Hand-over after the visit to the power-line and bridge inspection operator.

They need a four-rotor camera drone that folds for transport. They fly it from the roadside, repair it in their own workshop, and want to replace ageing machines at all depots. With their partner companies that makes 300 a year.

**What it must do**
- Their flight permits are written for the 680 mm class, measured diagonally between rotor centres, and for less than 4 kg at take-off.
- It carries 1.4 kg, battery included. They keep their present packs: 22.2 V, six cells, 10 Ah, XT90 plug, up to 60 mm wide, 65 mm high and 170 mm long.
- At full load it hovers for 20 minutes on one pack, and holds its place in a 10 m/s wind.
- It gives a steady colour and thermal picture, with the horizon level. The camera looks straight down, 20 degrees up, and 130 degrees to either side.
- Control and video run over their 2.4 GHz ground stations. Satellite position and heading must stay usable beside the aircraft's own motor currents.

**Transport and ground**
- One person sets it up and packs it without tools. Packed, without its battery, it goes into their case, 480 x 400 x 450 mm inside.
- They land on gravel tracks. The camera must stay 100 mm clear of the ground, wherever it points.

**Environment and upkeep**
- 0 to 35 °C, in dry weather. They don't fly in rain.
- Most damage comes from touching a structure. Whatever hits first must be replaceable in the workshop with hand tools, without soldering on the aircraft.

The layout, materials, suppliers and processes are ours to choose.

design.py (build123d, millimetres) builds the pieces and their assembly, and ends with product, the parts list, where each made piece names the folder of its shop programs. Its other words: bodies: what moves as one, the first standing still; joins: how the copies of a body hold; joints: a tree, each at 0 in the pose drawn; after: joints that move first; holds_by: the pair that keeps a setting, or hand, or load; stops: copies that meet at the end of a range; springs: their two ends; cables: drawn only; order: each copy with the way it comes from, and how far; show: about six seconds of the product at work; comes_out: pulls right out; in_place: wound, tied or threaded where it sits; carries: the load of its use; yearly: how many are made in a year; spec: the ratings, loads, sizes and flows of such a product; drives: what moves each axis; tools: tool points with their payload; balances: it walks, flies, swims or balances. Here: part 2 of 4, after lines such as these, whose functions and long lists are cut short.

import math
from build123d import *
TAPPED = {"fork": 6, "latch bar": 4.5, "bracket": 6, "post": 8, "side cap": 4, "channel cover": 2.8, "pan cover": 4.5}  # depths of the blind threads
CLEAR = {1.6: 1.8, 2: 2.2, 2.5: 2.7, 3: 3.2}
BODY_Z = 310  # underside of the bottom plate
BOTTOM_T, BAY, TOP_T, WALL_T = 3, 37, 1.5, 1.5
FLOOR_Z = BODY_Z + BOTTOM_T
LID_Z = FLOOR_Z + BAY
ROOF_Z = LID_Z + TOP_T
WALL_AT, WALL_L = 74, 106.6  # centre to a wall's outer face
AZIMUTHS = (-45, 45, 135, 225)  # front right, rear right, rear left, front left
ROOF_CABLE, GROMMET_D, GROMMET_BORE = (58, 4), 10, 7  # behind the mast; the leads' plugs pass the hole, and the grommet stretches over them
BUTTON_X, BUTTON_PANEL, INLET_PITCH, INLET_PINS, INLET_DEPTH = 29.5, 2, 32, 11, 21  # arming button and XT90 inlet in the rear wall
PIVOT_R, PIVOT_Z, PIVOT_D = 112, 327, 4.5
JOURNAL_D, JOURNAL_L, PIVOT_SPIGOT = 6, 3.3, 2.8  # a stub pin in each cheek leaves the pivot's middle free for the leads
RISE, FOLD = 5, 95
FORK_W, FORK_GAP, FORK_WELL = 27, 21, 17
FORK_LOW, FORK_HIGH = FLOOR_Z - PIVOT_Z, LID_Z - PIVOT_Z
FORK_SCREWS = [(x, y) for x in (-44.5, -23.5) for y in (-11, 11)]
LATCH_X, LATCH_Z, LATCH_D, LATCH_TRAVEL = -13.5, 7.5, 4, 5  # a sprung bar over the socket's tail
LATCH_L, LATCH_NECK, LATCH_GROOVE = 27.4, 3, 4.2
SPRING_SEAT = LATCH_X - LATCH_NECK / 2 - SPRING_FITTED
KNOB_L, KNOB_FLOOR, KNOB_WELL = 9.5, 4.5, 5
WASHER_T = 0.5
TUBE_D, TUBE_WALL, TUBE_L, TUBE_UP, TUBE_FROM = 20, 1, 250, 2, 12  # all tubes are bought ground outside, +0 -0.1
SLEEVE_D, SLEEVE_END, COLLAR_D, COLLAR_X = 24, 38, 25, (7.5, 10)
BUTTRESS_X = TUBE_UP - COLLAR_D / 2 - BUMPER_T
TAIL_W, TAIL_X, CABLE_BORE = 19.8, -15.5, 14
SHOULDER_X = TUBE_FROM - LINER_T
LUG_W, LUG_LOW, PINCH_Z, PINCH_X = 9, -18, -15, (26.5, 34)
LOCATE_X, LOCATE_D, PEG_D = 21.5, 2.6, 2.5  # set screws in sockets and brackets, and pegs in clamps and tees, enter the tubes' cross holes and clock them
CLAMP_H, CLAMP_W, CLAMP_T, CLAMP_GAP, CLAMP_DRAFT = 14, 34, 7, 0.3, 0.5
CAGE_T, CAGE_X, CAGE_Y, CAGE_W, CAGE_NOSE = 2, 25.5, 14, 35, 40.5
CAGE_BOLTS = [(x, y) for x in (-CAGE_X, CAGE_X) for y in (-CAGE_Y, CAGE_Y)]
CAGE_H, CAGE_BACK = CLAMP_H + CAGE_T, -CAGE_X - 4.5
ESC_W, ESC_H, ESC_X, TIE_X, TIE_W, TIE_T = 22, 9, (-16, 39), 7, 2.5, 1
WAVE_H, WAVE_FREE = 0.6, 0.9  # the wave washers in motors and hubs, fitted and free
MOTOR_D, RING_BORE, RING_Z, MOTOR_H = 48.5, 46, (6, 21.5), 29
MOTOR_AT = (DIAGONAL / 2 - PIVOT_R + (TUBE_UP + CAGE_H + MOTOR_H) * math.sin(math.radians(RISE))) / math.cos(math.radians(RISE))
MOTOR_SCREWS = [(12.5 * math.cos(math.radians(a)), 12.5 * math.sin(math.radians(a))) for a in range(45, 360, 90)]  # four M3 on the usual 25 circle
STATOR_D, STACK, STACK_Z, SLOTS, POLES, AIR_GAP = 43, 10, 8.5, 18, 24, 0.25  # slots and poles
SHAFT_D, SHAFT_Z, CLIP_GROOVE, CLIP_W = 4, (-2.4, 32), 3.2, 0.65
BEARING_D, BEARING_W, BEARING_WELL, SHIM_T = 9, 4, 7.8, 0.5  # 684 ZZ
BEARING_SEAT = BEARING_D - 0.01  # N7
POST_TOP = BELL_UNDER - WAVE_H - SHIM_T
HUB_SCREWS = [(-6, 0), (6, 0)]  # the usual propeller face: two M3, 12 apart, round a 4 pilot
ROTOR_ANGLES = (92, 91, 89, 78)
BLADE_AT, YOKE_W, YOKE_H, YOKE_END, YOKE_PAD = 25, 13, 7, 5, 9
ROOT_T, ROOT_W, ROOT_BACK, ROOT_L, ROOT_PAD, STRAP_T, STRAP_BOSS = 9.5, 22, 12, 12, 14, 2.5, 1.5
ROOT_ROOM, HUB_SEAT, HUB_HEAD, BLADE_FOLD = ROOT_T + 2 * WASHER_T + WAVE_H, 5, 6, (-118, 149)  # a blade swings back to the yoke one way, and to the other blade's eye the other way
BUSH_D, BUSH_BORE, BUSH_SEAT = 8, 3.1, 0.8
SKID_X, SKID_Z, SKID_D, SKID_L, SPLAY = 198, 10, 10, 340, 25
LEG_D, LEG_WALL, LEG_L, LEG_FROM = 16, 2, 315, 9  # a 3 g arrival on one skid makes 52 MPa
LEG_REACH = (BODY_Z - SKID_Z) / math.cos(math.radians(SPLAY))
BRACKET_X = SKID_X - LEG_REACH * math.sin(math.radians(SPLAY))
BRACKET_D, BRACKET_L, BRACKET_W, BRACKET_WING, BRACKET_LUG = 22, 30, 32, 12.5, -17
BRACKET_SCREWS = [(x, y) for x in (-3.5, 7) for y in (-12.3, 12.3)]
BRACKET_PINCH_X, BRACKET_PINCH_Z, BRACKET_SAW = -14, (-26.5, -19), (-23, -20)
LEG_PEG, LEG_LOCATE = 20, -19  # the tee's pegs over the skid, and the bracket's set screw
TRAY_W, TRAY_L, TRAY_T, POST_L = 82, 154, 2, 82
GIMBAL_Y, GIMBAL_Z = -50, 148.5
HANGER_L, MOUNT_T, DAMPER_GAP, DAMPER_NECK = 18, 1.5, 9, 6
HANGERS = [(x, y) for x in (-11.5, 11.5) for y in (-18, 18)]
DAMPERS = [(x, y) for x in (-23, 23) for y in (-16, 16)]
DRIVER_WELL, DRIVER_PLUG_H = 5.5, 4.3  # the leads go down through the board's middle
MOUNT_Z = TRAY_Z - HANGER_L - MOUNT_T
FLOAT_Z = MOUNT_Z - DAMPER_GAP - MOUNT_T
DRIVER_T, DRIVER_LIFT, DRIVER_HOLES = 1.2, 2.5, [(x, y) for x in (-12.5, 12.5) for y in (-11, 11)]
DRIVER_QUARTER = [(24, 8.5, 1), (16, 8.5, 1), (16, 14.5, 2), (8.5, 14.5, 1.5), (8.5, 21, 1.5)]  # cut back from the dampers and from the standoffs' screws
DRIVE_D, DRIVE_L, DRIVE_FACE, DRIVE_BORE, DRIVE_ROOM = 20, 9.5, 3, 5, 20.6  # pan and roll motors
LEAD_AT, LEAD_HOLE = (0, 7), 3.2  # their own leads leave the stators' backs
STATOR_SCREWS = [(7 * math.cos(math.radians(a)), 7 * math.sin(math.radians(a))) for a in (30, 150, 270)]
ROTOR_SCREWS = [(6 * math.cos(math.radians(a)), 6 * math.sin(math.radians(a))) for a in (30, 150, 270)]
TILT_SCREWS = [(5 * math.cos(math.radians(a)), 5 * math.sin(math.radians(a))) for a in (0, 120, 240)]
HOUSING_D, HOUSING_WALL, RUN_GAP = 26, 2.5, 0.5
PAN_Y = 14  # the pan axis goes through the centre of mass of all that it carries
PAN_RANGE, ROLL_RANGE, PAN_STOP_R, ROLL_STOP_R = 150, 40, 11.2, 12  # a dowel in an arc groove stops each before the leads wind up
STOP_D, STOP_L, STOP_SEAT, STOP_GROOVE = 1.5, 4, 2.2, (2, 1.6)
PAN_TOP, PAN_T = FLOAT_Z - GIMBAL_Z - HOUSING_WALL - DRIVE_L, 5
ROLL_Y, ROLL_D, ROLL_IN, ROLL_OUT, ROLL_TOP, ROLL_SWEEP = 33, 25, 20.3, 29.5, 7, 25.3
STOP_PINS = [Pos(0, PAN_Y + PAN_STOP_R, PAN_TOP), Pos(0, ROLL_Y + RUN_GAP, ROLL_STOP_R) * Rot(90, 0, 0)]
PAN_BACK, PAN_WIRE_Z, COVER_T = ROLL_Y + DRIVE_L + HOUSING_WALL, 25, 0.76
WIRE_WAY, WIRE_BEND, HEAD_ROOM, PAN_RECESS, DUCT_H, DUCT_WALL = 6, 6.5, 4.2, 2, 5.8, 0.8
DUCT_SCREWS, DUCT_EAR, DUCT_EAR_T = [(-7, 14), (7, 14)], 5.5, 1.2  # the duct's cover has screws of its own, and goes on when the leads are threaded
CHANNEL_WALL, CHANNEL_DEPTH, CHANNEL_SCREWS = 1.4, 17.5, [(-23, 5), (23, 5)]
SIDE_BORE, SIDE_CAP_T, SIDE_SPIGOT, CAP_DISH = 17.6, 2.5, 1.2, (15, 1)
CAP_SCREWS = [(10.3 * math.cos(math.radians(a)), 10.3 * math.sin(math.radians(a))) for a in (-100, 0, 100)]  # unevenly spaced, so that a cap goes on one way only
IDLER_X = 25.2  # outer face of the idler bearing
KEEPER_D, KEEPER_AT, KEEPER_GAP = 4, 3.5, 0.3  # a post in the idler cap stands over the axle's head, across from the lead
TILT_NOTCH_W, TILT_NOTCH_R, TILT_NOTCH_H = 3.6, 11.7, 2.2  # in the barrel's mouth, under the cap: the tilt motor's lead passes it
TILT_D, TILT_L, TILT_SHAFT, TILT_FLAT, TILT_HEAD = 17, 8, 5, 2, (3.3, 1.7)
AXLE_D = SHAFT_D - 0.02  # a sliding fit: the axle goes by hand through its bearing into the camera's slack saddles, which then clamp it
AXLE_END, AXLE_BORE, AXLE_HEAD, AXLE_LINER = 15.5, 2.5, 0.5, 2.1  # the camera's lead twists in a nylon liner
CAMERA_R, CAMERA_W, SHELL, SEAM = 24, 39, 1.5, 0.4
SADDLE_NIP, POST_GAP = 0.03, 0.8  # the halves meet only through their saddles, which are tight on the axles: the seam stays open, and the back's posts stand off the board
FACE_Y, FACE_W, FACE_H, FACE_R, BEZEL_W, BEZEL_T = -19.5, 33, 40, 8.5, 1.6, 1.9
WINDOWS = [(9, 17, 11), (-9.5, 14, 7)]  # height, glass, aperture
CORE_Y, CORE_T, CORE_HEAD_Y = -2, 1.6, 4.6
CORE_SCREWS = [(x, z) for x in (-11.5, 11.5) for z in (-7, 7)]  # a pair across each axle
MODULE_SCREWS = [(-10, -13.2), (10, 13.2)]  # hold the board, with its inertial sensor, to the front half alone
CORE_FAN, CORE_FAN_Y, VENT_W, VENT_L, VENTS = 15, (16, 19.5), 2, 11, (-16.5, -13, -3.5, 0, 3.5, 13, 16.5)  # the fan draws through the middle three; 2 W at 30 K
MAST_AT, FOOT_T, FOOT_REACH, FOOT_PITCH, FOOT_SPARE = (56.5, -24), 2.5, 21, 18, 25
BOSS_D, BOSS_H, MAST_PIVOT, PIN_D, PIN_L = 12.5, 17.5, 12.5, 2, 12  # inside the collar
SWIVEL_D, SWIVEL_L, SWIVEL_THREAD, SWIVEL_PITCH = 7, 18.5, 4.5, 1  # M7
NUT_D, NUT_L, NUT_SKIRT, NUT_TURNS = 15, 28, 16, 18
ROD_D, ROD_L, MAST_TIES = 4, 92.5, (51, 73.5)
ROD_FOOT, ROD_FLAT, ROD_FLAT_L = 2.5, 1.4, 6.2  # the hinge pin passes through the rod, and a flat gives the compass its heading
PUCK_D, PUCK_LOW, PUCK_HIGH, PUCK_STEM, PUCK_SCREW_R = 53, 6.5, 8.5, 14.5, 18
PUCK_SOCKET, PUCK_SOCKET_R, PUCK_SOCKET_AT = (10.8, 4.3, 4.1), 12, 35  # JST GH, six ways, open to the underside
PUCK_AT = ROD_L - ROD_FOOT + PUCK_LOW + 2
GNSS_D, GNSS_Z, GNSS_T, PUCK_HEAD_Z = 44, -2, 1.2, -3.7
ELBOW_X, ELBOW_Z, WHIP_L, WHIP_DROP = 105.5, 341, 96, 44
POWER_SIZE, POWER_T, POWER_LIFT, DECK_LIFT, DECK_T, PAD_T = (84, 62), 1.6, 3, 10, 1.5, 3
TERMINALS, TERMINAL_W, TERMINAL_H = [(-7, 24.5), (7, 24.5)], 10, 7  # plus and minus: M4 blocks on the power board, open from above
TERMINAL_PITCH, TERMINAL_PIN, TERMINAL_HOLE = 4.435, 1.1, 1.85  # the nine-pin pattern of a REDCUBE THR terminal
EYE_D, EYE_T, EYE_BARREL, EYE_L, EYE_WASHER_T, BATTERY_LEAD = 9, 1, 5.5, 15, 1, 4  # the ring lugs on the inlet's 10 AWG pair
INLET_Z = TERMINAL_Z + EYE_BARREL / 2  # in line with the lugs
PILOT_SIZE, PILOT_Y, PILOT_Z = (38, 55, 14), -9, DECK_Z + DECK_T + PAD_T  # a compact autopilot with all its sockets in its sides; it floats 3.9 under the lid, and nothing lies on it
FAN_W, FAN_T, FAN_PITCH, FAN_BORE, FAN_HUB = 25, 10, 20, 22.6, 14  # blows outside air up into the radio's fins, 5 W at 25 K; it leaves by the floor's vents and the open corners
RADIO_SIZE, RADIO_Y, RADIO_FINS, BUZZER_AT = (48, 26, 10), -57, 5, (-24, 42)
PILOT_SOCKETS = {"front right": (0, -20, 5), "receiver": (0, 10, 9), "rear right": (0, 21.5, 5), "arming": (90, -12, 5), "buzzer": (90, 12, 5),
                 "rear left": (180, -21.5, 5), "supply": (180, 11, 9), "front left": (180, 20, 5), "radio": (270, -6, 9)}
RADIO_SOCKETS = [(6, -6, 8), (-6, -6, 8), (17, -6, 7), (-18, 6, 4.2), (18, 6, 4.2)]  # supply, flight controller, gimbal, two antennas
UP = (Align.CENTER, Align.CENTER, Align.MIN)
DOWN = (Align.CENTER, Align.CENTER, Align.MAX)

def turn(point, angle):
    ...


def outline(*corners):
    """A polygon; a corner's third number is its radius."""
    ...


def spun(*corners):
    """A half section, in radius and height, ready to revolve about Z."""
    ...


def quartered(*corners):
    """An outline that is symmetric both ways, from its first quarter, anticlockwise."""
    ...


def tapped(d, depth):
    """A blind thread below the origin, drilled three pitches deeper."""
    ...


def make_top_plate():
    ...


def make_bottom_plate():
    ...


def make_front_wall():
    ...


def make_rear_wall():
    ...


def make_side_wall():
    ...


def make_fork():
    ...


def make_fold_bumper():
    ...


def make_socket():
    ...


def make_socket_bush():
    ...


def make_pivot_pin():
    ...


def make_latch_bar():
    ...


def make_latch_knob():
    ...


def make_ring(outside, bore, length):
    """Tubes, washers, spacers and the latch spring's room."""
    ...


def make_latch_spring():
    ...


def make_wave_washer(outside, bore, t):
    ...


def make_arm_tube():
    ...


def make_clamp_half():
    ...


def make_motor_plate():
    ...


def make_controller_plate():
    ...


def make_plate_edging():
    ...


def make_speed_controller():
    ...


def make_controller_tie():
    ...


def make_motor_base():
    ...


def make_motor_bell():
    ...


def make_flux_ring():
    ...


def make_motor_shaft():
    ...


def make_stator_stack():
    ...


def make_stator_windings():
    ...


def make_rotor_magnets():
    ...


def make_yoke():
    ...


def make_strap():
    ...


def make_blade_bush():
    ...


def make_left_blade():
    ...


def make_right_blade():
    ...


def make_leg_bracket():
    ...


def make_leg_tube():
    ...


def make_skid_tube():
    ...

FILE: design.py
def make_tray_post():
    with BuildPart() as post:
        Cylinder(2.5, POST_L, align=UP)
        chamfer(post.edges().filter_by(GeomType.CIRCLE), 0.2)
        with Locations(Pos(0, 0, POST_L), Rot(180, 0, 0)):
            add(tapped(3, TAPPED["post"]), mode=Mode.SUBTRACT)
    return post.part


def make_cable_wrap():
    with BuildPart() as wrap:  # holds the gimbal's lead to the post
        with BuildSketch():
            with Locations((2.25, 0)):
                SlotCenterToCenter(4.5, 6.6)
                SlotCenterToCenter(4.5, 5.04, mode=Mode.SUBTRACT)
        extrude(amount=POST_L - 5)
    return wrap.part


def make_damper_plate():
    with BuildPart() as plate:
        with BuildSketch():
            RectangleRounded(58, 45, 6)
            add(quartered((25, 9.5, 2), (15.5, 9.5, 2), (15.5, 14, 2)), mode=Mode.SUBTRACT)  # the board's plugs and screws shake freely in this window
            with Locations(*DAMPERS):
                Circle(DAMPER_NECK / 2, mode=Mode.SUBTRACT)
            with Locations(*HANGERS):
                Circle(CLEAR[2] / 2, mode=Mode.SUBTRACT)
        extrude(amount=MOUNT_T)
    return plate.part


def make_gimbal_plate():
    with BuildPart() as plate:
        with BuildSketch():
            add(quartered((17, 4, 4), (28.5, 11.5, 3), (28.5, 21.5, 4.5), (20.5, 21.5, 3), (16, 17.5, 2), (13, 20.5, 2)))
            Circle(WIRE_WAY / 2, mode=Mode.SUBTRACT)
            with Locations(LEAD_AT):
                Circle(LEAD_HOLE / 2, mode=Mode.SUBTRACT)
            with Locations(*DAMPERS):
                Circle(DAMPER_NECK / 2, mode=Mode.SUBTRACT)
            with Locations(*STATOR_SCREWS, *DRIVER_HOLES):
                Circle(CLEAR[2] / 2, mode=Mode.SUBTRACT)
        extrude(amount=MOUNT_T)
    return plate.part


def make_damper():
    neck, half = DAMPER_NECK / 2, DAMPER_GAP / 2
    side = [(1.6, half + MOUNT_T + 1.2), (4.2, half + MOUNT_T + 1.2, 0.5), (4.2, half + MOUNT_T), (neck, half + MOUNT_T), (neck, half), (4.2, half)]
    with BuildPart() as damper:
        revolve(spun(*side, (5.5, 0, 8), *[(c[0], -c[1], *c[2:]) for c in side[::-1]], (1.6, -half), (4, 0, 2), (1.6, half)), Axis.Z)
    return damper.part


def make_gimbal_board():
    with BuildPart() as board:
        with BuildSketch():
            add(quartered(*DRIVER_QUARTER))
            Circle(DRIVER_WELL / 2, mode=Mode.SUBTRACT)
            with Locations(LEAD_AT):
                Circle(LEAD_HOLE / 2, mode=Mode.SUBTRACT)
            with Locations(*DRIVER_HOLES):
                Circle(CLEAR[2] / 2, mode=Mode.SUBTRACT)
        extrude(amount=DRIVER_T)
    return board.part


# ---------------------------------------------------------------- gimbal
def stop_groove(radius, swing):
    """An arc about the axis, centred on +y, whose ends meet the stop pin at +-swing."""
    reach = swing - math.degrees((STOP_GROOVE[0] - STOP_D) / 2 / radius) + 0.1
    with BuildSketch() as groove:
        SlotArc(Edge.make_circle(radius, start_angle=90 - reach, end_angle=90 + reach), STOP_GROOVE[0])
    return groove.sketch


def make_pan_housing():
    r, low = HOUSING_D / 2, RUN_GAP - HOUSING_WALL - DRIVE_L
    with BuildPart() as housing:
        revolve(spun((WIRE_WAY / 2, 0), (r - 0.4, 0), (r, -0.4), (r, low + 0.2), (r - 0.2, low), (DRIVE_ROOM / 2 + 0.3, low), (DRIVE_ROOM / 2, low + 0.3), (DRIVE_ROOM / 2, -HOUSING_WALL), (WIRE_WAY / 2, -HOUSING_WALL)), Axis.Z)
        with BuildSketch():
            with Locations(*STATOR_SCREWS):
                Circle(CLEAR[2] / 2)
            with Locations(LEAD_AT):
                Circle(LEAD_HOLE / 2)
        extrude(amount=-HOUSING_WALL, mode=Mode.SUBTRACT)
        with BuildSketch(Plane.XY.offset(low)):
            add(stop_groove(PAN_STOP_R, PAN_RANGE))
        extrude(amount=STOP_GROOVE[1], mode=Mode.SUBTRACT)
    return housing.part


def make_pan_arm():
    r, front, under, spine = HOUSING_D / 2, ROLL_Y + RUN_GAP, PAN_TOP - PAN_T, PAN_BACK - 5
    with BuildPart() as arm:
        with BuildSketch(Plane.YZ):
            add(outline((PAN_Y - r, PAN_TOP), (PAN_BACK, PAN_TOP, 6), (PAN_BACK, -r), (front, -r), (front, r + 1.5, 2), (spine, r + 5, 5), (spine, under, 5), (PAN_Y - r, under)))
        extrude(amount=r, both=True)
        with BuildSketch():
            with Locations((0, PAN_Y + 30)):
                SlotCenterToCenter(60, HOUSING_D, rotation=90)
        extrude(amount=60, both=True, mode=Mode.INTERSECT)
        with BuildSketch(Plane.XZ):
            with Locations((0, 30)):
                SlotCenterToCenter(60, HOUSING_D, rotation=90)
        extrude(amount=60, both=True, mode=Mode.INTERSECT)
        with BuildSketch(Plane.XZ.offset(-front)):  # the roll motor's room
            Circle(DRIVE_ROOM / 2)
        extrude(amount=RUN_GAP - DRIVE_L, mode=Mode.SUBTRACT)
        with BuildSketch(Plane.XZ.offset(-PAN_BACK)):  # cable ways and screw holes
            with Locations((0, 0), (0, PAN_WIRE_Z)):
                Circle(WIRE_WAY / 2)
            with Locations(LEAD_AT):
                Circle(LEAD_HOLE / 2)
            with Locations(*STATOR_SCREWS):
                Circle(CLEAR[2] / 2)
        extrude(amount=8, mode=Mode.SUBTRACT)
        with Locations(*[Plane((x, PAN_BACK, z), z_dir=(0, 1, 0)) for x, z in DUCT_SCREWS]):
            add(tapped(2, TAPPED["pan cover"]), mode=Mode.SUBTRACT)
        with Locations((0, PAN_Y, under)):
            Cylinder(WIRE_WAY / 2, PAN_T, align=UP, mode=Mode.SUBTRACT)
            with Locations(*ROTOR_SCREWS):
                Cylinder(CLEAR[2] / 2, PAN_T, align=UP, mode=Mode.SUBTRACT)
                Cylinder(HEAD_ROOM / 2, PAN_RECESS, align=UP, mode=Mode.SUBTRACT)
        with Locations(*STOP_PINS):
            Cylinder(STOP_D / 2 + 0.05, STOP_SEAT, align=DOWN, mode=Mode.SUBTRACT)
    return arm.part


def make_pan_cover():
    with BuildPart() as cover:  # a duct for the leads down the back of the pan arm
        with BuildSketch() as flange:
            with Locations((0, PAN_WIRE_Z / 2)):
                SlotCenterToCenter(PAN_WIRE_Z, WIRE_WAY + 2 * DUCT_WALL, rotation=90)
            SlotCenterPoint((0, DUCT_SCREWS[1][1]), DUCT_SCREWS[1], DUCT_EAR)
            fillet(flange.vertices().filter_by(lambda v: 1 < v.Y < PAN_WIRE_Z - 1 and abs(v.X) < WIRE_WAY), 2.5)
            with Locations(*DUCT_SCREWS):
                Circle(CLEAR[2] / 2, mode=Mode.SUBTRACT)
        extrude(amount=-DUCT_EAR_T)
        for wall, mode in ((DUCT_WALL, Mode.ADD), (0, Mode.SUBTRACT)):
            with BuildSketch(), Locations((0, PAN_WIRE_Z / 2)):
                SlotCenterToCenter(PAN_WIRE_Z, WIRE_WAY + 2 * wall, rotation=90)
            extrude(amount=-DUCT_H - wall, mode=mode)
    return cover.part


def roll_yoke_plan(wall, start):
    """The yoke seen from above, less a wall all round, from y = start back."""
    inner, outer = ROLL_IN + wall, ROLL_OUT - wall
    with BuildSketch() as plan:
        half = [(outer, start), (outer, 15.5 - 0.3 * wall, 12 - wall), (18 - 0.55 * wall, ROLL_Y - wall, 12 - wall)]
        add(outline(*half, *[(-c[0], *c[1:]) for c in half[::-1]]))
        with BuildSketch(mode=Mode.SUBTRACT):
            Circle(ROLL_SWEEP + wall)
            Rectangle(2 * inner, 100, mode=Mode.INTERSECT)
        fillet(plan.vertices().filter_by(lambda v: abs(abs(v.X) - inner) < 0.01 and v.Y > start + 1), 5 + wall)
        if wall:
            fillet(plan.vertices().filter_by(lambda v: abs(v.Y - start) < 0.01), 2.5)
    return plan.sketch


def make_roll_yoke():
    r = ROLL_D / 2
    with BuildPart() as yoke:
        extrude(roll_yoke_plan(0, -r), amount=r, both=True)
        with BuildPart(mode=Mode.INTERSECT):  # slim arms between the two tilt barrels and the roll hub
            with BuildSketch(Plane.YZ) as side:
                Circle(r)
                with Locations((0, -r)):
                    Rectangle(40, r + ROLL_TOP, align=Align.MIN)
                fillet(side.vertices().filter_by(lambda v: 1 < v.X < r and abs(v.Y - ROLL_TOP) < 0.01), 3.5)
            extrude(amount=ROLL_OUT, both=True)
            with BuildSketch(Plane.XZ.offset(-21)) as hub:
                Circle(r)
                with Locations((0, ROLL_TOP)):
                    Rectangle(30, 10, align=(Align.CENTER, Align.MAX))
                fillet(hub.vertices().filter_by(lambda v: abs(v.X) < r and abs(v.Y - ROLL_TOP) < 0.01), 3.5)
            extrude(amount=-20)
        with BuildSketch(Plane.XY.offset(-r)):  # cable channel, open below
            add(roll_yoke_plan(CHANNEL_WALL, 7))
        extrude(amount=CHANNEL_DEPTH, mode=Mode.SUBTRACT)
        bore = SIDE_BORE / 2
        revolve(outline((0, 0), (0, bore), (ROLL_OUT - 0.3, bore), (ROLL_OUT, bore + 0.3), (ROLL_OUT, 0)), Axis.X, mode=Mode.SUBTRACT)
        with BuildSketch(Plane.YZ.offset(ROLL_OUT)):  # the notch for the tilt motor's lead
            SlotOverall(2 * TILT_NOTCH_R, TILT_NOTCH_W)
            split(bisect_by=Plane.YZ)
        extrude(amount=-TILT_NOTCH_H, mode=Mode.SUBTRACT)
        revolve(outline((0, 0), (0, BEARING_WELL / 2), (BEARING_W - IDLER_X, BEARING_WELL / 2), (BEARING_W - IDLER_X, BEARING_SEAT / 2), (-IDLER_X, BEARING_SEAT / 2), (-IDLER_X, bore),
                        (0.3 - ROLL_OUT, bore), (-ROLL_OUT, bore + 0.3), (-ROLL_OUT, 0)), Axis.X, mode=Mode.SUBTRACT)
        with BuildSketch(Plane.XZ.offset(-ROLL_Y)):
            Circle(WIRE_WAY / 2)
            with Locations(*ROTOR_SCREWS):
                Circle(CLEAR[2] / 2)
        extrude(amount=CHANNEL_WALL, mode=Mode.SUBTRACT)
        with BuildSketch(Plane.XZ.offset(CHANNEL_WALL - ROLL_Y)):  # the driver's way to the roll screws
            with Locations(*ROTOR_SCREWS):
                Circle(HEAD_ROOM / 2)
        extrude(amount=10, mode=Mode.SUBTRACT)
        with BuildSketch(Plane.XZ.offset(-ROLL_Y)):
            add(stop_groove(ROLL_STOP_R, ROLL_RANGE))
        extrude(amount=STOP_GROOVE[1], mode=Mode.SUBTRACT)
        with Locations(*[Plane((side * ROLL_OUT, -x, z), z_dir=(side, 0, 0)) for side in (-1, 1) for x, z in CAP_SCREWS]):
            add(tapped(1.6, TAPPED["side cap"]), mode=Mode.SUBTRACT)
        with Locations(*[Pos(x, y, -r) * Rot(180, 0, 0) for x, y in CHANNEL_SCREWS]):
            add(tapped(1.6, TAPPED["channel cover"]), mode=Mode.SUBTRACT)
    return yoke.part


def make_channel_cover():
    with BuildPart() as cover:
        with BuildSketch():
            add(roll_yoke_plan(0.2, 2))
            with Locations(*CHANNEL_SCREWS):
                Circle(CLEAR[1.6] / 2, mode=Mode.SUBTRACT)
        extrude(amount=COVER_T)
    return cover.part


def side_cap():
    r, spigot = ROLL_D / 2, SIDE_BORE / 2 - 0.025
    with BuildPart() as cap:
        revolve(spun((0, -SIDE_SPIGOT), (spigot - 0.2, -SIDE_SPIGOT), (spigot, 0.2 - SIDE_SPIGOT), (spigot, 0), (r, 0), (r, SIDE_CAP_T - 0.3), (r - 0.3, SIDE_CAP_T), (0, SIDE_CAP_T)), Axis.Z)
        with Locations(*[(x, y, SIDE_CAP_T) for x, y in CAP_SCREWS]):
            CounterBoreHole(CLEAR[1.6] / 2, TILT_HEAD[0] / 2, TILT_HEAD[1])
    return cap.part


def make_idler_cap():
    with BuildPart() as cap:
        add(side_cap())
        with BuildSketch(Plane.XY.offset(CAP_DISH[1])) as dish:  # the camera's lead turns in here
            Circle(CAP_DISH[0] / 2)
            with Locations((KEEPER_AT + 5, 0)):
                SlotCenterToCenter(10, KEEPER_D + 0.6, mode=Mode.SUBTRACT)
            fillet(dish.vertices().filter_by(lambda v: v.X > KEEPER_AT + 1), 1.8)
        extrude(amount=-CAP_DISH[1] - SIDE_SPIGOT, mode=Mode.SUBTRACT)
        with Locations((KEEPER_AT, 0, -SIDE_SPIGOT)):
            Cylinder(KEEPER_D / 2, ROLL_OUT - IDLER_X - AXLE_HEAD - KEEPER_GAP - SIDE_SPIGOT, align=DOWN)
    return cap.part


def make_motor_cap():
    with BuildPart() as cap:
        add(side_cap())
        with Locations(*[(x, y, SIDE_CAP_T) for x, y in TILT_SCREWS]):
            CounterBoreHole(CLEAR[1.6] / 2, TILT_HEAD[0] / 2, TILT_HEAD[1])
    return cap.part


def make_idler_axle():
    r, length = AXLE_D / 2, IDLER_X - AXLE_END
    with BuildPart() as axle:  # hollow, for the camera's cable
        revolve(spun((AXLE_BORE / 2, AXLE_HEAD), (2.75, AXLE_HEAD), (2.75, 0), (r, 0), (r, 0.3 - length), (r - 0.3, -length), (AXLE_BORE / 2, -length)), Axis.Z)
    return axle.part


def camera_body(wall):
    """The camera's outside, or with a wall the room in it: a ball between two drafted flats, drawn forward into a snout."""
    side, front = CAMERA_W / 2 - wall, FACE_Y + wall
    with BuildPart() as body:
        Sphere(CAMERA_R - wall, rotation=(0, 90, 0))
        with BuildSketch(Plane.XZ.offset(3)):
            RectangleRounded(FACE_W + 4 - 2 * wall, FACE_H + 3 - 2 * wall, 13 - wall)
        with BuildSketch(Plane.XZ.offset(-FACE_Y)):
            RectangleRounded(FACE_W - 2 * wall, FACE_H - 2 * wall, FACE_R - wall)
        loft()
        with BuildSketch():
            add(outline((side - 0.3, front), (side, 0), (side - 0.5, 30), (0.5 - side, 30), (-side, 0), (0.3 - side, front)))
        extrude(amount=30, both=True, mode=Mode.INTERSECT)
    return body.part


def tilt_shaft(side, nip=0):
    """The flat lies toward a side in x."""
    with BuildSketch() as section:
        Circle(TILT_SHAFT / 2 - nip)
        with Locations((side * (TILT_FLAT - nip + 1), 0)):
            Rectangle(2, TILT_SHAFT, mode=Mode.SUBTRACT)
    return section.sketch


def axle_seats(reach):
    """The idler axle's round seat and the tilt rotor's flatted one, taken out to a reach."""
    with BuildPart() as seats:
        with BuildSketch(Plane.YZ.offset(-reach)):
            Circle(AXLE_D / 2 - SADDLE_NIP)
        with BuildSketch(Plane.YZ.offset(AXLE_END - 1)):
            add(tilt_shaft(1, SADDLE_NIP))
        extrude(amount=reach - AXLE_END + 1)
    return seats.part


def screw_wells():
    with BuildPart() as wells:
        with Locations(*[Plane.XZ.offset(-CORE_HEAD_Y) * Pos(x, z) for x, z in CORE_SCREWS]):
            Cone(2.65, 2.35, CAMERA_R, align=DOWN)
    return wells.part


def camera_half(way):
    with BuildPart() as shell:
        add(camera_body(SHELL))
        for side in (1, -1):  # saddles that clamp the axles between the halves
            with BuildSketch(Plane.XZ), GridLocations(2 * AXLE_END + 6, 0, 2, 1):
                Rectangle(6, 7.5)
            extrude(amount=side * CAMERA_R, taper=-1, mode=Mode.SUBTRACT)
    with BuildPart() as half:
        add(camera_body(0))
        add(shell.part, mode=Mode.SUBTRACT)
        add(axle_seats(CAMERA_R), mode=Mode.SUBTRACT)
        split(bisect_by=Plane((0, way * SEAM / 2, 0), z_dir=(0, way, 0)))
    return half.part


def make_camera_front():
    with BuildPart() as shell:
        add(camera_half(-1))
        with BuildSketch(Plane.XZ.offset(-FACE_Y)):  # the face that the bezel frames
            RectangleRounded(FACE_W - 2 * BEZEL_W - 0.2, FACE_H - 2 * BEZEL_W - 0.2, FACE_R - BEZEL_W - 0.1)
        extrude(amount=BEZEL_T - 0.5)
        for z, glass, aperture in WINDOWS:
            with Locations(Plane.XZ.offset(-FACE_Y) * Pos(0, z)):
                Cylinder(glass / 2 + 0.1, BEZEL_T, align=UP, mode=Mode.SUBTRACT)
                Cylinder(aperture / 2, 2 * SHELL, mode=Mode.SUBTRACT)
            with BuildSketch(Plane.XZ.offset(0.6 - FACE_Y).shift_origin((0, FACE_Y - 0.6, z))):  # curved recesses beside each window
                for a in (0, 180):
                    SlotArc(Edge.make_circle(11, start_angle=a - 18, end_angle=a + 18), 2)
            extrude(amount=BEZEL_T, mode=Mode.SUBTRACT)
        with BuildSketch(Plane.XZ.offset(0.5 - CORE_Y)):  # a web joins each of the board's posts to its neighbour
            for post, neighbour in zip(MODULE_SCREWS, CORE_SCREWS[::3]):
                SlotArc(Edge.make_line(post, neighbour), 2.4)
        extrude(amount=CORE_Y - FACE_Y - 1.5, taper=-0.5)
        with Locations(*[Plane.XZ.offset(-CORE_Y) * Pos(x, z) for x, z in CORE_SCREWS + MODULE_SCREWS]):  # screw posts
            Cone(2.3, 2.55, CORE_Y - FACE_Y - 1, align=UP)
            Cone(0.88, 0.8, 7, align=UP, mode=Mode.SUBTRACT)
    return shell.part


def make_camera_back():
    with BuildPart() as shell:
        add(camera_half(1))
        with Locations(*[Plane.XZ.offset(-CORE_Y - CORE_T - POST_GAP) * Pos(x, z) for x, z in CORE_SCREWS]):  # posts for the clamp's screws
            Cone(3.8, 3.45, CAMERA_R, align=DOWN)
            Cone(1.2, 1.3, 6, align=DOWN, mode=Mode.SUBTRACT)
        with BuildSketch(Plane.XZ.offset(-CORE_FAN_Y[1] - 0.5)):  # a collar leads the air to the fan
            Circle(CORE_FAN / 2 + 0.8)
            Circle(CORE_FAN / 2 - 0.4, mode=Mode.SUBTRACT)
        extrude(amount=-5)
        add(camera_body(0), mode=Mode.INTERSECT)
        add(screw_wells(), mode=Mode.SUBTRACT)
        with BuildSketch(Plane.XZ), Locations(*[(0, z) for z in VENTS]):
            SlotOverall(VENT_L, VENT_W)
        extrude(amount=-CAMERA_R - 1, mode=Mode.SUBTRACT)
    return shell.part


def make_bezel():
    with BuildPart() as bezel:
        with BuildSketch():
            RectangleRounded(FACE_W, FACE_H, FACE_R)
            RectangleRounded(FACE_W - 2 * BEZEL_W, FACE_H - 2 * BEZEL_W, FACE_R - BEZEL_W, mode=Mode.SUBTRACT)
        extrude(amount=BEZEL_T)
    return bezel.part


def make_camera_core():
    with BuildPart() as core:  # one board with the colour and thermal lenses, the inertial sensor, and a heat sink with its fan
        with BuildSketch(Plane.XZ.offset(-CORE_Y)):
            RectangleRounded(28, 34, 7)
            with Locations(*CORE_SCREWS, *MODULE_SCREWS):
                Circle(1.25, mode=Mode.SUBTRACT)
        extrude(amount=-CORE_T)
        for z, glass, aperture in WINDOWS:
            with Locations(Plane.XZ.offset(-CORE_Y) * Pos(0, z)):
                Box(14, 14, 5, align=UP)
                Cylinder(aperture / 2 + 1.5, CORE_Y - FACE_Y - SHELL - 0.5, align=UP)
        with Locations(Plane.XZ.offset(-CORE_Y - CORE_T)):
            Box(12, 24, 4, align=DOWN)
            with GridLocations(3.5, 0, 4, 1):
                Box(1.2, 24, CORE_FAN_Y[0] - CORE_Y - CORE_T, align=DOWN)
        with BuildSketch(Plane.XZ.offset(-CORE_FAN_Y[0])):  # the fan's frame and hub
            RectangleRounded(CORE_FAN, CORE_FAN, 2)
            Circle(CORE_FAN / 2 - 0.6, mode=Mode.SUBTRACT)
            Circle(3)
        extrude(amount=CORE_FAN_Y[0] - CORE_FAN_Y[1])
    return core.part


def make_disc(d, t):
    with BuildPart() as disc:
        Cylinder(d / 2, t, align=UP)
    return disc.part


def make_drive_stator(d, length, screws, m, bore):
    with BuildPart() as stator:  # base with its angle sensor, and the wound stack on its bearing tube
        Cylinder(d / 2, DRIVE_FACE, align=UP)
        Cylinder(d / 2 - 2, length - DRIVE_FACE - 0.3, align=UP)
        Cylinder(bore / 2 + 1, length, align=UP, mode=Mode.SUBTRACT)
        with Locations(*screws):
            Cylinder(m / 2, DRIVE_FACE + 0.5, align=UP, mode=Mode.SUBTRACT)
    return stator.part


def drive_bell(d, length, bore):
    return spun((bore / 2, 0.5), (bore / 2 + 0.97, 0.5), (bore / 2 + 0.97, length - DRIVE_FACE), (d / 2 - 1.7, length - DRIVE_FACE), (d / 2 - 1.7, DRIVE_FACE + 0.3), (d / 2, DRIVE_FACE + 0.3), (d / 2, length), (bore / 2, length))


def make_drive_rotor():
    with BuildPart() as rotor:
        revolve(drive_bell(DRIVE_D, DRIVE_L, DRIVE_BORE), Axis.Z)
        with Locations(*[(x, y, DRIVE_L) for x, y in ROTOR_SCREWS]):
            Cylinder(2 / 2, DRIVE_FACE, align=DOWN, mode=Mode.SUBTRACT)
    return rotor.part

def make_tilt_rotor():
    base = ROLL_OUT - SIDE_SPIGOT
    with BuildPart() as rotor:
        revolve(drive_bell(TILT_D, TILT_L, 1), Axis.Z)
        with Locations((0, 0, TILT_L)):
            Cylinder(4, base - TILT_L - CAMERA_W / 2, align=UP)
        with BuildSketch(Plane.XY.offset(TILT_L)):
            add(tilt_shaft(-1))
        extrude(amount=base - TILT_L - AXLE_END)
    return rotor.part


# ---------------------------------------------------------------- mast and antennas
def make_mast_foot():
    r = BOSS_D / 2 - 0.04
    with BuildPart() as foot:
        with BuildSketch() as plan:
            SlotOverall(2 * FOOT_REACH, 7, rotation=45)
            SlotOverall(2 * FOOT_REACH, 7, rotation=-45)
            Circle(9.5)
            fillet(plan.vertices().filter_by(lambda v: abs(math.hypot(v.X, v.Y) - 9.5) < 0.01 and min(abs(v.X), abs(v.Y)) > 1), 2.5)
            for pitch in (FOOT_PITCH, FOOT_SPARE):
                with GridLocations(pitch, pitch, 2, 2):
                    Circle(CLEAR[2.5] / 2, mode=Mode.SUBTRACT)
        extrude(amount=FOOT_T)
        revolve(spun((0, 0), (r, 0), (r, BOSS_H - 0.5), (r - 0.5, BOSS_H), (0, BOSS_H)), Axis.Z)
        with BuildSketch(Plane.XY.offset(MAST_PIVOT - SWIVEL_D / 2 - 0.05)):  # the mast folds forward out of this slot
            with Locations((0, -5)):
                SlotCenterToCenter(10, SWIVEL_D + 0.1, rotation=90)
        extrude(amount=10, mode=Mode.SUBTRACT)
        with Locations((0, 0, MAST_PIVOT)):
            Cylinder(PIN_D / 2 - 0.01, BOSS_D, rotation=(0, 90, 0), mode=Mode.SUBTRACT)
    return foot.part


def make_mast_swivel():
    r = SWIVEL_D / 2
    with BuildPart() as swivel:
        revolve(spun((0, -r + 0.2), (r, -r + 0.2, r - 0.5), (r, SWIVEL_L - 0.7), (r - 0.7, SWIVEL_L), (0, SWIVEL_L)), Axis.Z)
        Cylinder(ROD_D / 2 + 0.05, 2 * SWIVEL_L, mode=Mode.SUBTRACT)
        Cylinder(PIN_D / 2 + 0.05, SWIVEL_D, rotation=(0, 90, 0), mode=Mode.SUBTRACT)
    return swivel.part


def make_mast_collar():
    r, skirt, bore = NUT_D / 2, BOSS_D / 2, SWIVEL_D / 2
    with BuildPart() as collar:  # screws down the swivel, over the foot's boss and onto its plate, and so holds the mast upright
        revolve(spun((skirt + 0.3, 0), (r - 0.3, 0), (r, 0.3), (r, 17), (4.8, NUT_L), (bore, NUT_L), (bore, NUT_SKIRT), (skirt, NUT_SKIRT), (skirt, 0.3)), Axis.Z)
    return collar.part


def make_mast_rod():
    with BuildPart() as rod:
        Cylinder(ROD_D / 2, ROD_L, align=UP)
        with Locations((0, 0, ROD_FOOT)):
            Cylinder(PIN_D / 2 + 0.05, ROD_D + 1, rotation=(0, 90, 0), mode=Mode.SUBTRACT)
        with Locations((ROD_FLAT + 1, 0, ROD_L)):
            Box(2, ROD_D, ROD_FLAT_L, align=DOWN, mode=Mode.SUBTRACT)
    return rod.part


def puck_dome(height, wall):
    """Half the puck's section: a flat of 26 across, then a quarter ellipse to the rim."""
    flat, h = 13, math.copysign(abs(height) - wall, height)
    with BuildSketch(Plane.XZ) as section:
        with Locations((flat, 0)):
            Ellipse(PUCK_D / 2 - flat - wall, abs(h))
        Rectangle(2 * flat, 2 * abs(h))
        Rectangle(PUCK_D, abs(h), align=(Align.MIN, Align.MIN if h > 0 else Align.MAX), mode=Mode.INTERSECT)
    return section.sketch


def make_puck_top():
    with BuildPart() as shell:
        revolve(puck_dome(PUCK_HIGH, 0), Axis.Z)
        revolve(puck_dome(PUCK_HIGH, SHELL), Axis.Z, mode=Mode.SUBTRACT)
        with BuildPart(mode=Mode.SUBTRACT):  # four scalloped seams round the shoulder
            with BuildSketch(Plane.XY.offset(1)), PolarLocations(29, 4, start_angle=45):
                Circle(13.5)
                Circle(12.8, mode=Mode.SUBTRACT)
            extrude(amount=PUCK_HIGH)
            revolve(puck_dome(PUCK_HIGH, 0.4), Axis.Z, mode=Mode.SUBTRACT)
        revolve(spun((11.5, PUCK_HIGH - 0.5), (13, PUCK_HIGH - 0.5), (13.2, PUCK_HIGH + 0.1), (11.3, PUCK_HIGH + 0.1)), Axis.Z, mode=Mode.SUBTRACT)
        with Locations((0, 0, GNSS_Z + GNSS_T)), PolarLocations(PUCK_SCREW_R, 4):
            Cylinder(2.4, 7.9, align=UP)
            Cylinder(0.85, 7.1, align=UP, mode=Mode.SUBTRACT)
    return shell.part


def make_puck_base():
    with BuildPart() as shell:
        revolve(puck_dome(-PUCK_LOW, 0), Axis.Z)
        revolve(puck_dome(-PUCK_LOW, SHELL), Axis.Z, mode=Mode.SUBTRACT)
        revolve(spun((0, -PUCK_LOW + 1), (7, -PUCK_LOW + 1), (7, -PUCK_LOW), (3.4, -PUCK_LOW - 5, 5), (3.3, -PUCK_STEM), (ROD_D / 2 + 0.1, -PUCK_STEM), (ROD_D / 2 + 0.1, -PUCK_LOW - 2), (0, -PUCK_LOW - 2)), Axis.Z)
        with Locations((ROD_FLAT + 0.6, 0, -PUCK_LOW - 2)):
            Box(1, ROD_D - 0.5, ROD_FLAT_L - 1, align=DOWN)
        with Locations((0, 0, GNSS_Z)), PolarLocations(PUCK_SCREW_R, 4):
            Cylinder(3.4, 3, align=DOWN)
            Cylinder(1.25, 4, align=DOWN, mode=Mode.SUBTRACT)
        with Locations((0, 0, PUCK_HEAD_Z)), PolarLocations(PUCK_SCREW_R, 4):
            Cylinder(2.3, 6, align=DOWN, mode=Mode.SUBTRACT)
        with Locations(Rot(0, 0, PUCK_SOCKET_AT) * Pos(PUCK_SOCKET_R, 0, -PUCK_LOW)):
            Box(PUCK_SOCKET[1] + 0.6, PUCK_SOCKET[0] + 0.6, 5, mode=Mode.SUBTRACT)
    return shell.part


def make_receiver():
    with BuildPart() as unit:  # round board, ceramic patch above, shielded receiver and compass below
        with BuildSketch():
            Circle(GNSS_D / 2)
            with PolarLocations(PUCK_SCREW_R, 4):
                Circle(1.25, mode=Mode.SUBTRACT)
        extrude(amount=GNSS_T)
        with Locations((0, 0, GNSS_T)):
            Box(25, 25, 4, align=UP)
        with Locations((-3, 0, 0)):
            Box(12, 16, 2.4, align=DOWN)
        with Locations(Rot(0, 0, PUCK_SOCKET_AT) * Pos(PUCK_SOCKET_R, 0) * Rot(0, 0, 90)):
            Box(*PUCK_SOCKET, align=DOWN)
            with Locations((0, 0, -1)):
                Box(PUCK_SOCKET[0] - 2, PUCK_SOCKET[1] - 1.2, PUCK_SOCKET[2], align=DOWN, mode=Mode.SUBTRACT)
    return unit.part


def make_mast_tie():
    with BuildPart() as tie:
        with BuildSketch():
            with Locations((0, 1.75)):
                SlotCenterToCenter(3.5, ROD_D + 2 * TIE_T, rotation=90)
                SlotCenterToCenter(3.5, ROD_D, rotation=90, mode=Mode.SUBTRACT)
        extrude(amount=TIE_W / 2, both=True)
        with Locations((ROD_D / 2 + 2.7, 1.5, 0)):
            Box(5, 3.6, 4.4)
        fillet(tie.faces().sort_by(Axis.X)[-1].edges(), 1.2)
    return tie.part


def make_antenna_plug():
    end = WALL_AT + 2.5 - ELBOW_X
    with BuildPart() as plug:  # SMA plug and the fixed half of the elbow
        revolve(outline((end, 3.175), (end, 5.2), (-21.5, 5.2), (-21.5, 4.6), (-20.5, 4.6), (-20.5, 5.6), (-8.5, 5.6), (-5.9, 4), (-5.9, 0), (end + 6, 0), (end + 6, 3.175)), Axis.X)
        with BuildSketch(Plane.XZ):
            with Locations((-4, 0)):
                SlotCenterToCenter(8, 7)
            Circle(1, mode=Mode.SUBTRACT)
        extrude(amount=2, both=True)
    return plug.part


def make_antenna_whip():
    with BuildPart() as whip:
        revolve(outline((-4.5, 0), (-4.5, 5.7, 3.5), (28, 6), (32, 4.7), (WHIP_L, 4.1, 3.5), (WHIP_L, 0)), Axis.X)
        with Locations((-1.5, 0, 0)):
            Box(10.2, 4.1, 14, mode=Mode.SUBTRACT)
        Cylinder(0.97, 5, rotation=(90, 0, 0))
    return whip.part


def make_antenna_jack():
    with BuildPart() as jack:  # SMA bulkhead jack, 1/4-36
        with BuildSketch(Plane.XY.offset(-WALL_T)):
            RegularPolygon(4, 6, major_radius=False)
        extrude(amount=-2)
        Cylinder(6.35 / 2, 16)
    return jack.part


# ---------------------------------------------------------------- bought electronics
def make_case(size, corner, sockets):
    """A cased board with keyed sockets: the place of each one's mouth, with z out of it, and its width."""
    with BuildPart() as case:
        with BuildSketch():
            RectangleRounded(size[0], size[1], corner)
        extrude(amount=size[2])
        chamfer(case.faces().sort_by(Axis.Z)[-1].edges(), 1)
        for mouth, width in sockets:
            with Locations(mouth):
                Box(width, 4.2, 5, align=DOWN, mode=Mode.SUBTRACT)
                with Locations((0, 2.4, 0)):
                    Box(width / 2, 1, 5, align=DOWN, mode=Mode.SUBTRACT)
    return case.part


def pilot_mouth(name):
    side, along, _ = PILOT_SOCKETS[name]
    return Rot(0, 0, side) * Plane.YZ.location * Pos(along, PILOT_SIZE[2] / 2, PILOT_SIZE[side // 90 % 2] / 2)


def make_flight_controller():
    return make_case(PILOT_SIZE, 3, [(pilot_mouth(name), width) for name, (_, _, width) in PILOT_SOCKETS.items()])


def make_radio():
    with BuildPart() as radio:
        add(make_case(RADIO_SIZE, 5, [(Pos(x, y, RADIO_SIZE[2]), width) for x, y, width in RADIO_SOCKETS]))
        with GridLocations(0, 2.5, 1, 9):
            Box(RADIO_SIZE[0] - 4, 0.8, RADIO_FINS, align=DOWN)
        with Locations((0, 0, -RADIO_FINS)), GridLocations(FAN_PITCH, FAN_PITCH, 2, 2):
            Cylinder(2.5, RADIO_FINS, align=UP)
            Cylinder(2.5 / 2, RADIO_FINS, align=UP, mode=Mode.SUBTRACT)
    return radio.part


def make_fan_frame():
    with BuildPart() as frame:  # the air leaves at z = 0, past the motor's three struts
        with BuildSketch():
            RectangleRounded(FAN_W, FAN_W, 2)
            Circle(FAN_BORE / 2, mode=Mode.SUBTRACT)
            with GridLocations(FAN_PITCH, FAN_PITCH, 2, 2):
                Circle(1.4, mode=Mode.SUBTRACT)
        extrude(amount=FAN_T)
        with BuildSketch():
            Circle(FAN_HUB / 2)
            with PolarLocations(9, 3, start_angle=30):
                Rectangle(6, 2)
        extrude(amount=1.8)
        Cylinder(1, 7, align=UP)
    return frame.part


def make_fan_rotor():
    with BuildPart() as rotor:  # flat blades
        with Locations((0, 0, 5.8)):
            Cylinder(FAN_HUB / 2, 7.2)
            with PolarLocations(8.5, 7):
                Box(4, 7, 0.6, rotation=(45, 0, 0))
        Cylinder(1.03, 7.2, align=UP, mode=Mode.SUBTRACT)
    return rotor.part


def make_block(x, y, z):
    with BuildPart() as block:
        Box(x, y, z, align=UP)
    return block.part


def make_inlet():
    with BuildPart() as inlet:  # XT90 panel plug: keyed shroud, two 4.5 mm pins, nuts let into the flange
        with BuildSketch(Plane.XY.offset(-WALL_T)):
            RectangleRounded(INLET_PITCH + 9, 15, 3)
            with GridLocations(INLET_PITCH, 0, 2, 1):
                Circle(3 / 2, mode=Mode.SUBTRACT)
        extrude(amount=-4)
        with BuildSketch(Plane.XY.offset(1)):
            RectangleRounded(22.6, 11.6, 1)
        extrude(amount=-17)
        with BuildSketch(Plane.XY.offset(1)):
            add(outline((-10.3, -4.8), (7.5, -4.8), (10.3, -2), (10.3, 2), (7.5, 4.8), (-10.3, 4.8)))
        extrude(amount=-11, mode=Mode.SUBTRACT)
        with Locations((0, 0, -1)), GridLocations(INLET_PINS, 0, 2, 1):
            Cylinder(2.25, INLET_DEPTH - 1, align=DOWN)
    return inlet.part


def make_battery_terminal():
    with BuildPart() as terminal:
        Box(TERMINAL_W, TERMINAL_W, TERMINAL_H, align=UP)
        with Locations((0, 0, TERMINAL_H)):
            Cylinder(4 / 2, TERMINAL_H - 0.5, align=DOWN, mode=Mode.SUBTRACT)
        with GridLocations(TERMINAL_PITCH, TERMINAL_PITCH, 3, 3):
            Box(TERMINAL_PIN, TERMINAL_PIN, POWER_T + 1, align=DOWN)
    return terminal.part


def make_battery_lug():
    with BuildPart() as lug:  # the barrel is crimped on its lead and sleeved
        with BuildSketch():
            Circle(EYE_D / 2)
            Rectangle(EYE_BARREL - 1, EYE_L / 2 + 2, align=(Align.CENTER, Align.MIN))
            Circle(4.3 / 2, mode=Mode.SUBTRACT)
        extrude(amount=EYE_T)
        for d, mode in ((EYE_BARREL, Mode.ADD), (BATTERY_LEAD, Mode.SUBTRACT)):
            with BuildSketch(Plane.XZ.offset(-EYE_L)), Locations((0, EYE_BARREL / 2)):
                Circle(d / 2)
            extrude(amount=EYE_L / 2, mode=mode)
    return lug.part


def make_button_body():
    with BuildPart() as body:
        revolve(spun((0, -2.6), (4.6, -2.6), (4.6, 1.5), (6.2, 1.5), (7, 0.7), (7, 0), (6, 0), (6, -12), (5, -12), (5, -18), (0, -18)), Axis.Z)
        with Locations((-2.5, 0, -18), (2.5, 0, -18)):
            Box(0.5, 2.2, 5, align=DOWN)
    return body.part


def make_button():
    with BuildPart() as button:
        with Locations((0, 0, -1)):
            Cylinder(4.5, 2.8, align=UP)
        fillet(button.edges().sort_by(Axis.Z)[-1], 0.25)
    return button.part


def make_button_nut():
    with BuildPart() as nut:
        with BuildSketch(Plane.XY.offset(-BUTTON_PANEL)):
            RegularPolygon(14 / 2, 6, major_radius=False)
            Circle(6.04, mode=Mode.SUBTRACT)
        extrude(amount=-3)
    return nut.part


def make_grommet(panel, across, flange):
    with BuildPart() as grommet:
        with Locations((0, 0, flange / 2), (0, 0, -panel - flange / 2)):
            Cylinder(across / 2, flange)
        fillet(grommet.edges(), 0.4 * flange)
        Cylinder(GROMMET_D / 2, panel, align=DOWN)
        with Locations((0, 0, flange)):
            Cylinder(GROMMET_BORE / 2, panel + 2 * flange, align=DOWN, mode=Mode.SUBTRACT)
        fillet(grommet.edges().filter_by(GeomType.CIRCLE).filter_by(lambda e: abs(e.radius - GROMMET_BORE / 2) < 0.01), 0.2 * flange)
    return grommet.part


# ---------------------------------------------------------------- standard parts
HEADS = {"ISO4762": {1.6: (3, 1.6, 1.5), 2: (3.8, 2, 1.5), 2.5: (4.5, 2.5, 2), 3: (5.5, 3, 2.5)}, "ISO7380": {3: (5.7, 1.65, 2), 4: (7.6, 2.2, 2.5)}}  # across, high, key


def make_screw(standard, d, length):
    across, high, key = HEADS[standard][d]
    r = across / 2
    crown = [(r, high - 0.25), (r - 0.2, high)] if standard == "ISO4762" else [(r, 0.5, 0.4), (d / 2, high, 1.2)]
    with BuildPart() as screw:
        revolve(spun((0, -length), (d / 2 - 0.3, -length), (d / 2, 0.3 - length), (d / 2, 0), (r, 0), *crown, (0, high)), Axis.Z)
        with BuildSketch(Plane.XY.offset(high)):
            RegularPolygon(key / 2, 6, major_radius=False)
        extrude(amount=-0.55 * high, mode=Mode.SUBTRACT)
    return screw.part


def make_set_screw(d, length):
    with BuildPart() as screw:
        revolve(spun((0, -length), (d / 2 - 0.3, -length), (d / 2, 0.3 - length), (d / 2, 0), (0, 0)), Axis.Z)
        with BuildSketch():
            RegularPolygon(1.3 / 2, 6, major_radius=False)
        extrude(amount=-1.2, mode=Mode.SUBTRACT)
    return screw.part


def make_tapping_screw(length):
    with BuildPart() as screw:
        revolve(spun((0, -length), (0.2, -length), (1.1, 1.76 - length), (1.1, 0), (2.1, 0), (2.1, 1.06), (1.4, 1.83), (0, 1.83)), Axis.Z)
        with Locations((0, 0, 1.83)), PolarLocations(0, 2, angular_range=180):
            Box(2, 0.5, 1, align=DOWN, mode=Mode.SUBTRACT)
    return screw.part


def make_nut(d, flats, height, insert=0):
    with BuildPart() as nut:
        with BuildSketch():
            RegularPolygon(flats / 2, 6, major_radius=False)
        extrude(amount=height)
        if insert:
            with Locations((0, 0, height)):
                Cone(flats / 2 - 0.15, flats / 2 - 0.5, insert, align=UP)
        Cylinder(d / 2, height + insert, align=UP, mode=Mode.SUBTRACT)
    return nut.part


def make_outer_ring():
    with BuildPart() as ring:
        revolve(spun((2.85, 0.3), (3.8, 0.3), (3.8, 0), (BEARING_D / 2, 0), (BEARING_D / 2, BEARING_W), (3.8, BEARING_W), (3.8, BEARING_W - 0.3), (2.85, BEARING_W - 0.3)), Axis.Z)
    return ring.part


def make_clip():
    with BuildPart() as clip:
        with BuildSketch():
            Circle(3.5)
            Circle(CLIP_GROOVE / 2, mode=Mode.SUBTRACT)
            add(outline((0, -1.35), (1.2, -1.35), (4, -2.2), (4, 2.2), (1.2, 1.35), (0, 1.35)), mode=Mode.SUBTRACT)
        extrude(amount=0.6)
    return clip.part


# ---------------------------------------------------------------- where things stand
FLIP, SIDES, ARMS = Rot(180, 0, 0), (Rot(0, 0, 0), Rot(0, 0, 180)), range(4)
ACROSS = (Rot(90, 0, 0), Rot(-90, 0, 0))  # z toward -y, and toward +y
HINGES = [Rot(0, 0, a) * Pos(PIVOT_R, 0, PIVOT_Z) for a in AZIMUTHS]
LATCHES = [at * Pos(LATCH_X, 0, LATCH_Z) for at in HINGES]
SOCKETS = [at * Rot(0, -RISE, 0) * Pos(0, 0, TUBE_UP) for at in HINGES]
CAGES = [at * Pos(MOTOR_AT, 0, 0) for at in SOCKETS]
MOTORS = [at * Pos(0, 0, CAGE_H) for at in CAGES]
ROTORS = [at * Rot(0, 0, a) for at, a in zip(MOTORS, ROTOR_ANGLES)]
HUBS = [at * Pos(0, 0, MOTOR_H) for at in ROTORS]
PIVOTS = [at * side * Pos(BLADE_AT, 0, YOKE_H) for at in HUBS for side in SIDES]
BLADES = [at * Pos(0, 0, WASHER_T + ROOT_T / 2) for at in PIVOTS]
LEGS = [side * Pos(SKID_X, 0, SKID_Z) * Rot(0, -SPLAY, 0) for side in SIDES]
BRACKETS = [at * Pos(0, 0, LEG_REACH) for at in LEGS]
TEES = [at * Rot(90, 0, 0) * Rot(0, 90, 0) for at in LEGS]
WALLS = [Rot(0, 0, a) * Pos(0, WALL_T - WALL_AT, FLOOR_Z) * ACROSS[0] for a in (0, 90, 180, 270)]
INLET, BUTTON = WALLS[2] * Pos(0, INLET_Z - FLOOR_Z, WALL_T), WALLS[2] * Pos(-BUTTON_X, BAY / 2, WALL_T)
PILOT = Pos(0, PILOT_Y, PILOT_Z)
JACKS = [at * Pos(0, ELBOW_Z - FLOOR_Z, WALL_T) for at in WALLS[1::2]]
ELBOWS = [side * Pos(ELBOW_X, 0, ELBOW_Z) for side in SIDES]
FAN = Pos(0, RADIO_Y, FLOOR_Z + FAN_T) * FLIP
FOOT = Pos(*MAST_AT, ROOF_Z)
MAST = FOOT * Pos(0, 0, MAST_PIVOT)
PUCK = MAST * Pos(0, 0, PUCK_AT)
MOUNT, FLOAT, GIMBAL = Pos(0, GIMBAL_Y, MOUNT_Z), Pos(0, GIMBAL_Y, FLOAT_Z), Pos(0, GIMBAL_Y - PAN_Y, GIMBAL_Z)
DRIVER = FLOAT * Pos(0, 0, MOUNT_T + DRIVER_LIFT)
PAN_DRIVE = FLOAT * Pos(0, 0, -HOUSING_WALL) * Rot(0, 180, 0)
ROLL_DRIVE = GIMBAL * Pos(0, ROLL_Y + DRIVE_L, 0) * ACROSS[0]
DUCT = GIMBAL * Pos(0, PAN_BACK, 0) * ACROSS[0]
TILT_DRIVE = GIMBAL * Plane((ROLL_OUT - SIDE_SPIGOT, 0, 0), (0, -1, 0), (-1, 0, 0)).location
RIGHT_CAP, LEFT_CAP = (GIMBAL * Plane((side * ROLL_OUT, 0, 0), (0, -1, 0), (side, 0, 0)).location for side in (1, -1))
IDLER = LEFT_CAP * Pos(0, 0, IDLER_X - ROLL_OUT)
FACE = GIMBAL * Pos(0, FACE_Y, 0) * ACROSS[0]


def each(shape, frames, *places):
    """A copy at each of these places in each frame."""
    return [frame * place * shape for frame in frames for place in places or [Pos()]]


def spots(points, z, turned=Pos()):
    return [Pos(x, y, z) * turned for x, y in points]


def square(pitch):
    return [(x * pitch / 2, y * pitch / 2) for x in (-1, 1) for y in (-1, 1)]


if __name__ == "__main__":
    body, yoke, strap, lock_nut = [Pos()], make_yoke(), make_strap(), make_nut(2.5, 5, 2, 0.75)
    inner_ring, outer_ring, set_screw = make_ring(5.6, SHAFT_D, BEARING_W), make_outer_ring(), make_set_screw(2.5, 3)
    drive_stator, drive_rotor = make_drive_stator(DRIVE_D, DRIVE_L, STATOR_SCREWS, 2, DRIVE_BORE), make_drive_rotor()
    seats, puck_screws = (Pos(), Pos(0, 0, POST_TOP - BEARING_W)), [turn((PUCK_SCREW_R, 0), a) for a in range(0, 360, 90)]
    assembly = Compound(children=[
        Pos(0, 0, BODY_Z) * make_bottom_plate(),  # Bottom plate-1
        Pos(0, 0, LID_Z) * make_top_plate(),  # Top plate-1
        WALLS[0] * make_front_wall(),  # Front wall-1
        WALLS[2] * make_rear_wall(),  # Rear wall-1
        *each(make_side_wall(), WALLS[1::2]),  # Side wall
        *each(make_fork(), HINGES),  # Fork
        *each(make_screw("ISO4762", 2.5, 6), HINGES, *spots(FORK_SCREWS, FORK_HIGH + TOP_T)),  # Top screw
        *each(make_screw("ISO4762", 2.5, 8), HINGES, *spots(FORK_SCREWS, FORK_LOW - BOTTOM_T, FLIP)),  # Bottom screw
        *each(make_fold_bumper(), HINGES, Pos(BUTTRESS_X, 0, FORK_LOW)),  # Fold bumper
        *each(make_pivot_pin(), HINGES, *[way * Pos(0, 0, FORK_GAP / 2) for way in ACROSS]),  # Pivot pin
        *each(make_screw("ISO7380", 3, 6), HINGES, *[way * Pos(0, 0, FORK_W / 2) for way in ACROSS]),  # Pivot screw
        *each(make_ring(10, JOURNAL_D + 0.2, WASHER_T), HINGES, *[way * Pos(0, 0, TAIL_W / 2) for way in ACROSS]),  # Pivot washer
        *each(make_latch_spring(), HINGES, Pos(SPRING_SEAT, 0, LATCH_Z) * Rot(0, 90, 0)),  # Latch spring
        *each(make_latch_bar(), LATCHES, ACROSS[0]),  # Latch bar
        *each(make_latch_knob(), LATCHES, *[way * Pos(0, 0, LATCH_L / 2) for way in ACROSS]),  # Latch knob
        *each(make_screw("ISO4762", 2.5, 8), LATCHES, *[way * Pos(0, 0, LATCH_L / 2 + KNOB_FLOOR) for way in ACROSS]),  # Knob screw
        *each(make_socket(), SOCKETS),  # Socket
        *each(make_socket_bush(), SOCKETS, Pos(SHOULDER_X, 0, 0) * Rot(0, 90, 0)),  # Socket bush
        *each(make_screw("ISO4762", 2.5, 8), SOCKETS, *[Pos(x, -LUG_W / 2, PINCH_Z) * ACROSS[0] for x in PINCH_X]),  # Socket screw
        *each(make_arm_tube(), SOCKETS, Pos(TUBE_FROM, 0, 0) * Rot(0, 90, 0)),  # Arm tube
        *each(set_screw, SOCKETS, *[Pos(LOCATE_X, 0, 0) * way * Pos(0, 0, SLEEVE_D / 2 - 0.3) for way in ACROSS]),  # Arm locating screw
        *each(make_clamp_half(), CAGES, *[Pos(x, 0, 0) * way for way in (Pos(), FLIP) for x in (-CAGE_X, CAGE_X)]),  # Clamp half
        *each(make_motor_plate(), CAGES, Pos(0, 0, CLAMP_H)),  # Motor plate
        *each(make_controller_plate(), CAGES, Pos(0, 0, -CAGE_H)),  # Controller plate
        *each(make_screw("ISO4762", 2.5, 40), CAGES, *spots(CAGE_BOLTS, CAGE_H)),  # Cage bolt
        *each(lock_nut, CAGES, *spots(CAGE_BOLTS, -CAGE_H, FLIP)),  # Cage nut
        *each(make_plate_edging(), CAGES, *[way * Pos(CAGE_BACK, 0, CAGE_H) for way in (Pos(), FLIP)]),  # Plate edging
        *each(make_speed_controller(), CAGES, Pos(0, 0, -CAGE_H)),  # Speed controller
        *each(make_controller_tie(), CAGES, Pos(-TIE_X, 0, -CAGE_H), Pos(TIE_X, 0, -CAGE_H)),  # Controller tie
        *each(make_motor_base(), MOTORS),  # Motor base
        *each(make_screw("ISO7380", 3, 6), MOTORS, *spots(MOTOR_SCREWS, -CAGE_T, FLIP)),  # Motor screw
        *each(outer_ring, MOTORS, *seats),  # Bearing outer ring
        *each(inner_ring, MOTORS, *seats),  # Bearing inner ring
        *each(make_stator_stack(), MOTORS, Pos(0, 0, STACK_Z)),  # Stator stack
        *each(make_stator_windings(), MOTORS, Pos(0, 0, STACK_Z)),  # Stator windings
        *each(make_motor_bell(), ROTORS),  # Motor bell
        *each(make_flux_ring(), ROTORS, Pos(0, 0, RING_Z[0])),  # Flux ring
        *each(make_rotor_magnets(), ROTORS, Pos(0, 0, STACK_Z)),  # Rotor magnets
        *each(make_motor_shaft(), ROTORS),  # Motor shaft
        *each(make_ring(5.8, 4.1, SHIM_T), ROTORS, Pos(0, 0, -SHIM_T), Pos(0, 0, POST_TOP)),  # Shaft shim
        *each(make_wave_washer(7.5, 4.2, 0.08), ROTORS, Pos(0, 0, POST_TOP + SHIM_T)),  # Motor wave washer
        *each(make_clip(), ROTORS, Pos(0, 0, -SHIM_T - 0.62)),  # Shaft clip
        *each(yoke, HUBS[0::2]),  # Red yoke
        *each(yoke, HUBS[1::2]),  # Black yoke
        *each(strap, HUBS[0::2], Pos(0, 0, YOKE_H + ROOT_ROOM)),  # Red strap
        *each(strap, HUBS[1::2], Pos(0, 0, YOKE_H + ROOT_ROOM)),  # Black strap
        *each(make_screw("ISO7380", 3, 10), HUBS, *spots(HUB_SCREWS, HUB_SEAT)),  # Hub screw
        *each(make_blade_bush(), PIVOTS, Pos(0, 0, -BUSH_SEAT)),  # Blade bush
        *each(make_ring(YOKE_W, BUSH_D + 0.1, WASHER_T), PIVOTS, Pos(), Pos(0, 0, WASHER_T + ROOT_T)),  # Blade washer
        *each(make_wave_washer(YOKE_W, BUSH_D + 0.2, 0.2), PIVOTS, Pos(0, 0, ROOT_ROOM - WAVE_H)),  # Blade wave washer
        *each(make_screw("ISO7380", 3, 20), PIVOTS, Pos(0, 0, ROOT_ROOM + STRAP_T + STRAP_BOSS)),  # Blade screw
        *each(make_right_blade(), BLADES[0:2] + BLADES[4:6]),  # Right blade
        *each(make_left_blade(), BLADES[2:4] + BLADES[6:8]),  # Left blade
        *each(make_leg_bracket(), BRACKETS),  # Leg bracket
        *each(make_screw("ISO7380", 3, 8), SIDES, *spots([(BRACKET_X + x, y) for x, y in BRACKET_SCREWS], FLOOR_Z)),  # Bracket screw
        *each(make_screw("ISO4762", 2.5, 8), BRACKETS, *[Pos(BRACKET_PINCH_X, -LUG_W / 2, z) * ACROSS[0] for z in BRACKET_PINCH_Z]),  # Leg screw
        *each(make_leg_tube(), LEGS, Pos(0, 0, LEG_FROM)),  # Leg tube
        *each(set_screw, BRACKETS, Pos(0, 0, LEG_LOCATE) * ACROSS[0] * Pos(0, 0, BRACKET_D / 2 - 0.8)),  # Leg locating screw
        *each(make_skid_tube(), LEGS, ACROSS[0] * Pos(0, 0, -SKID_L / 2)),  # Skid tube
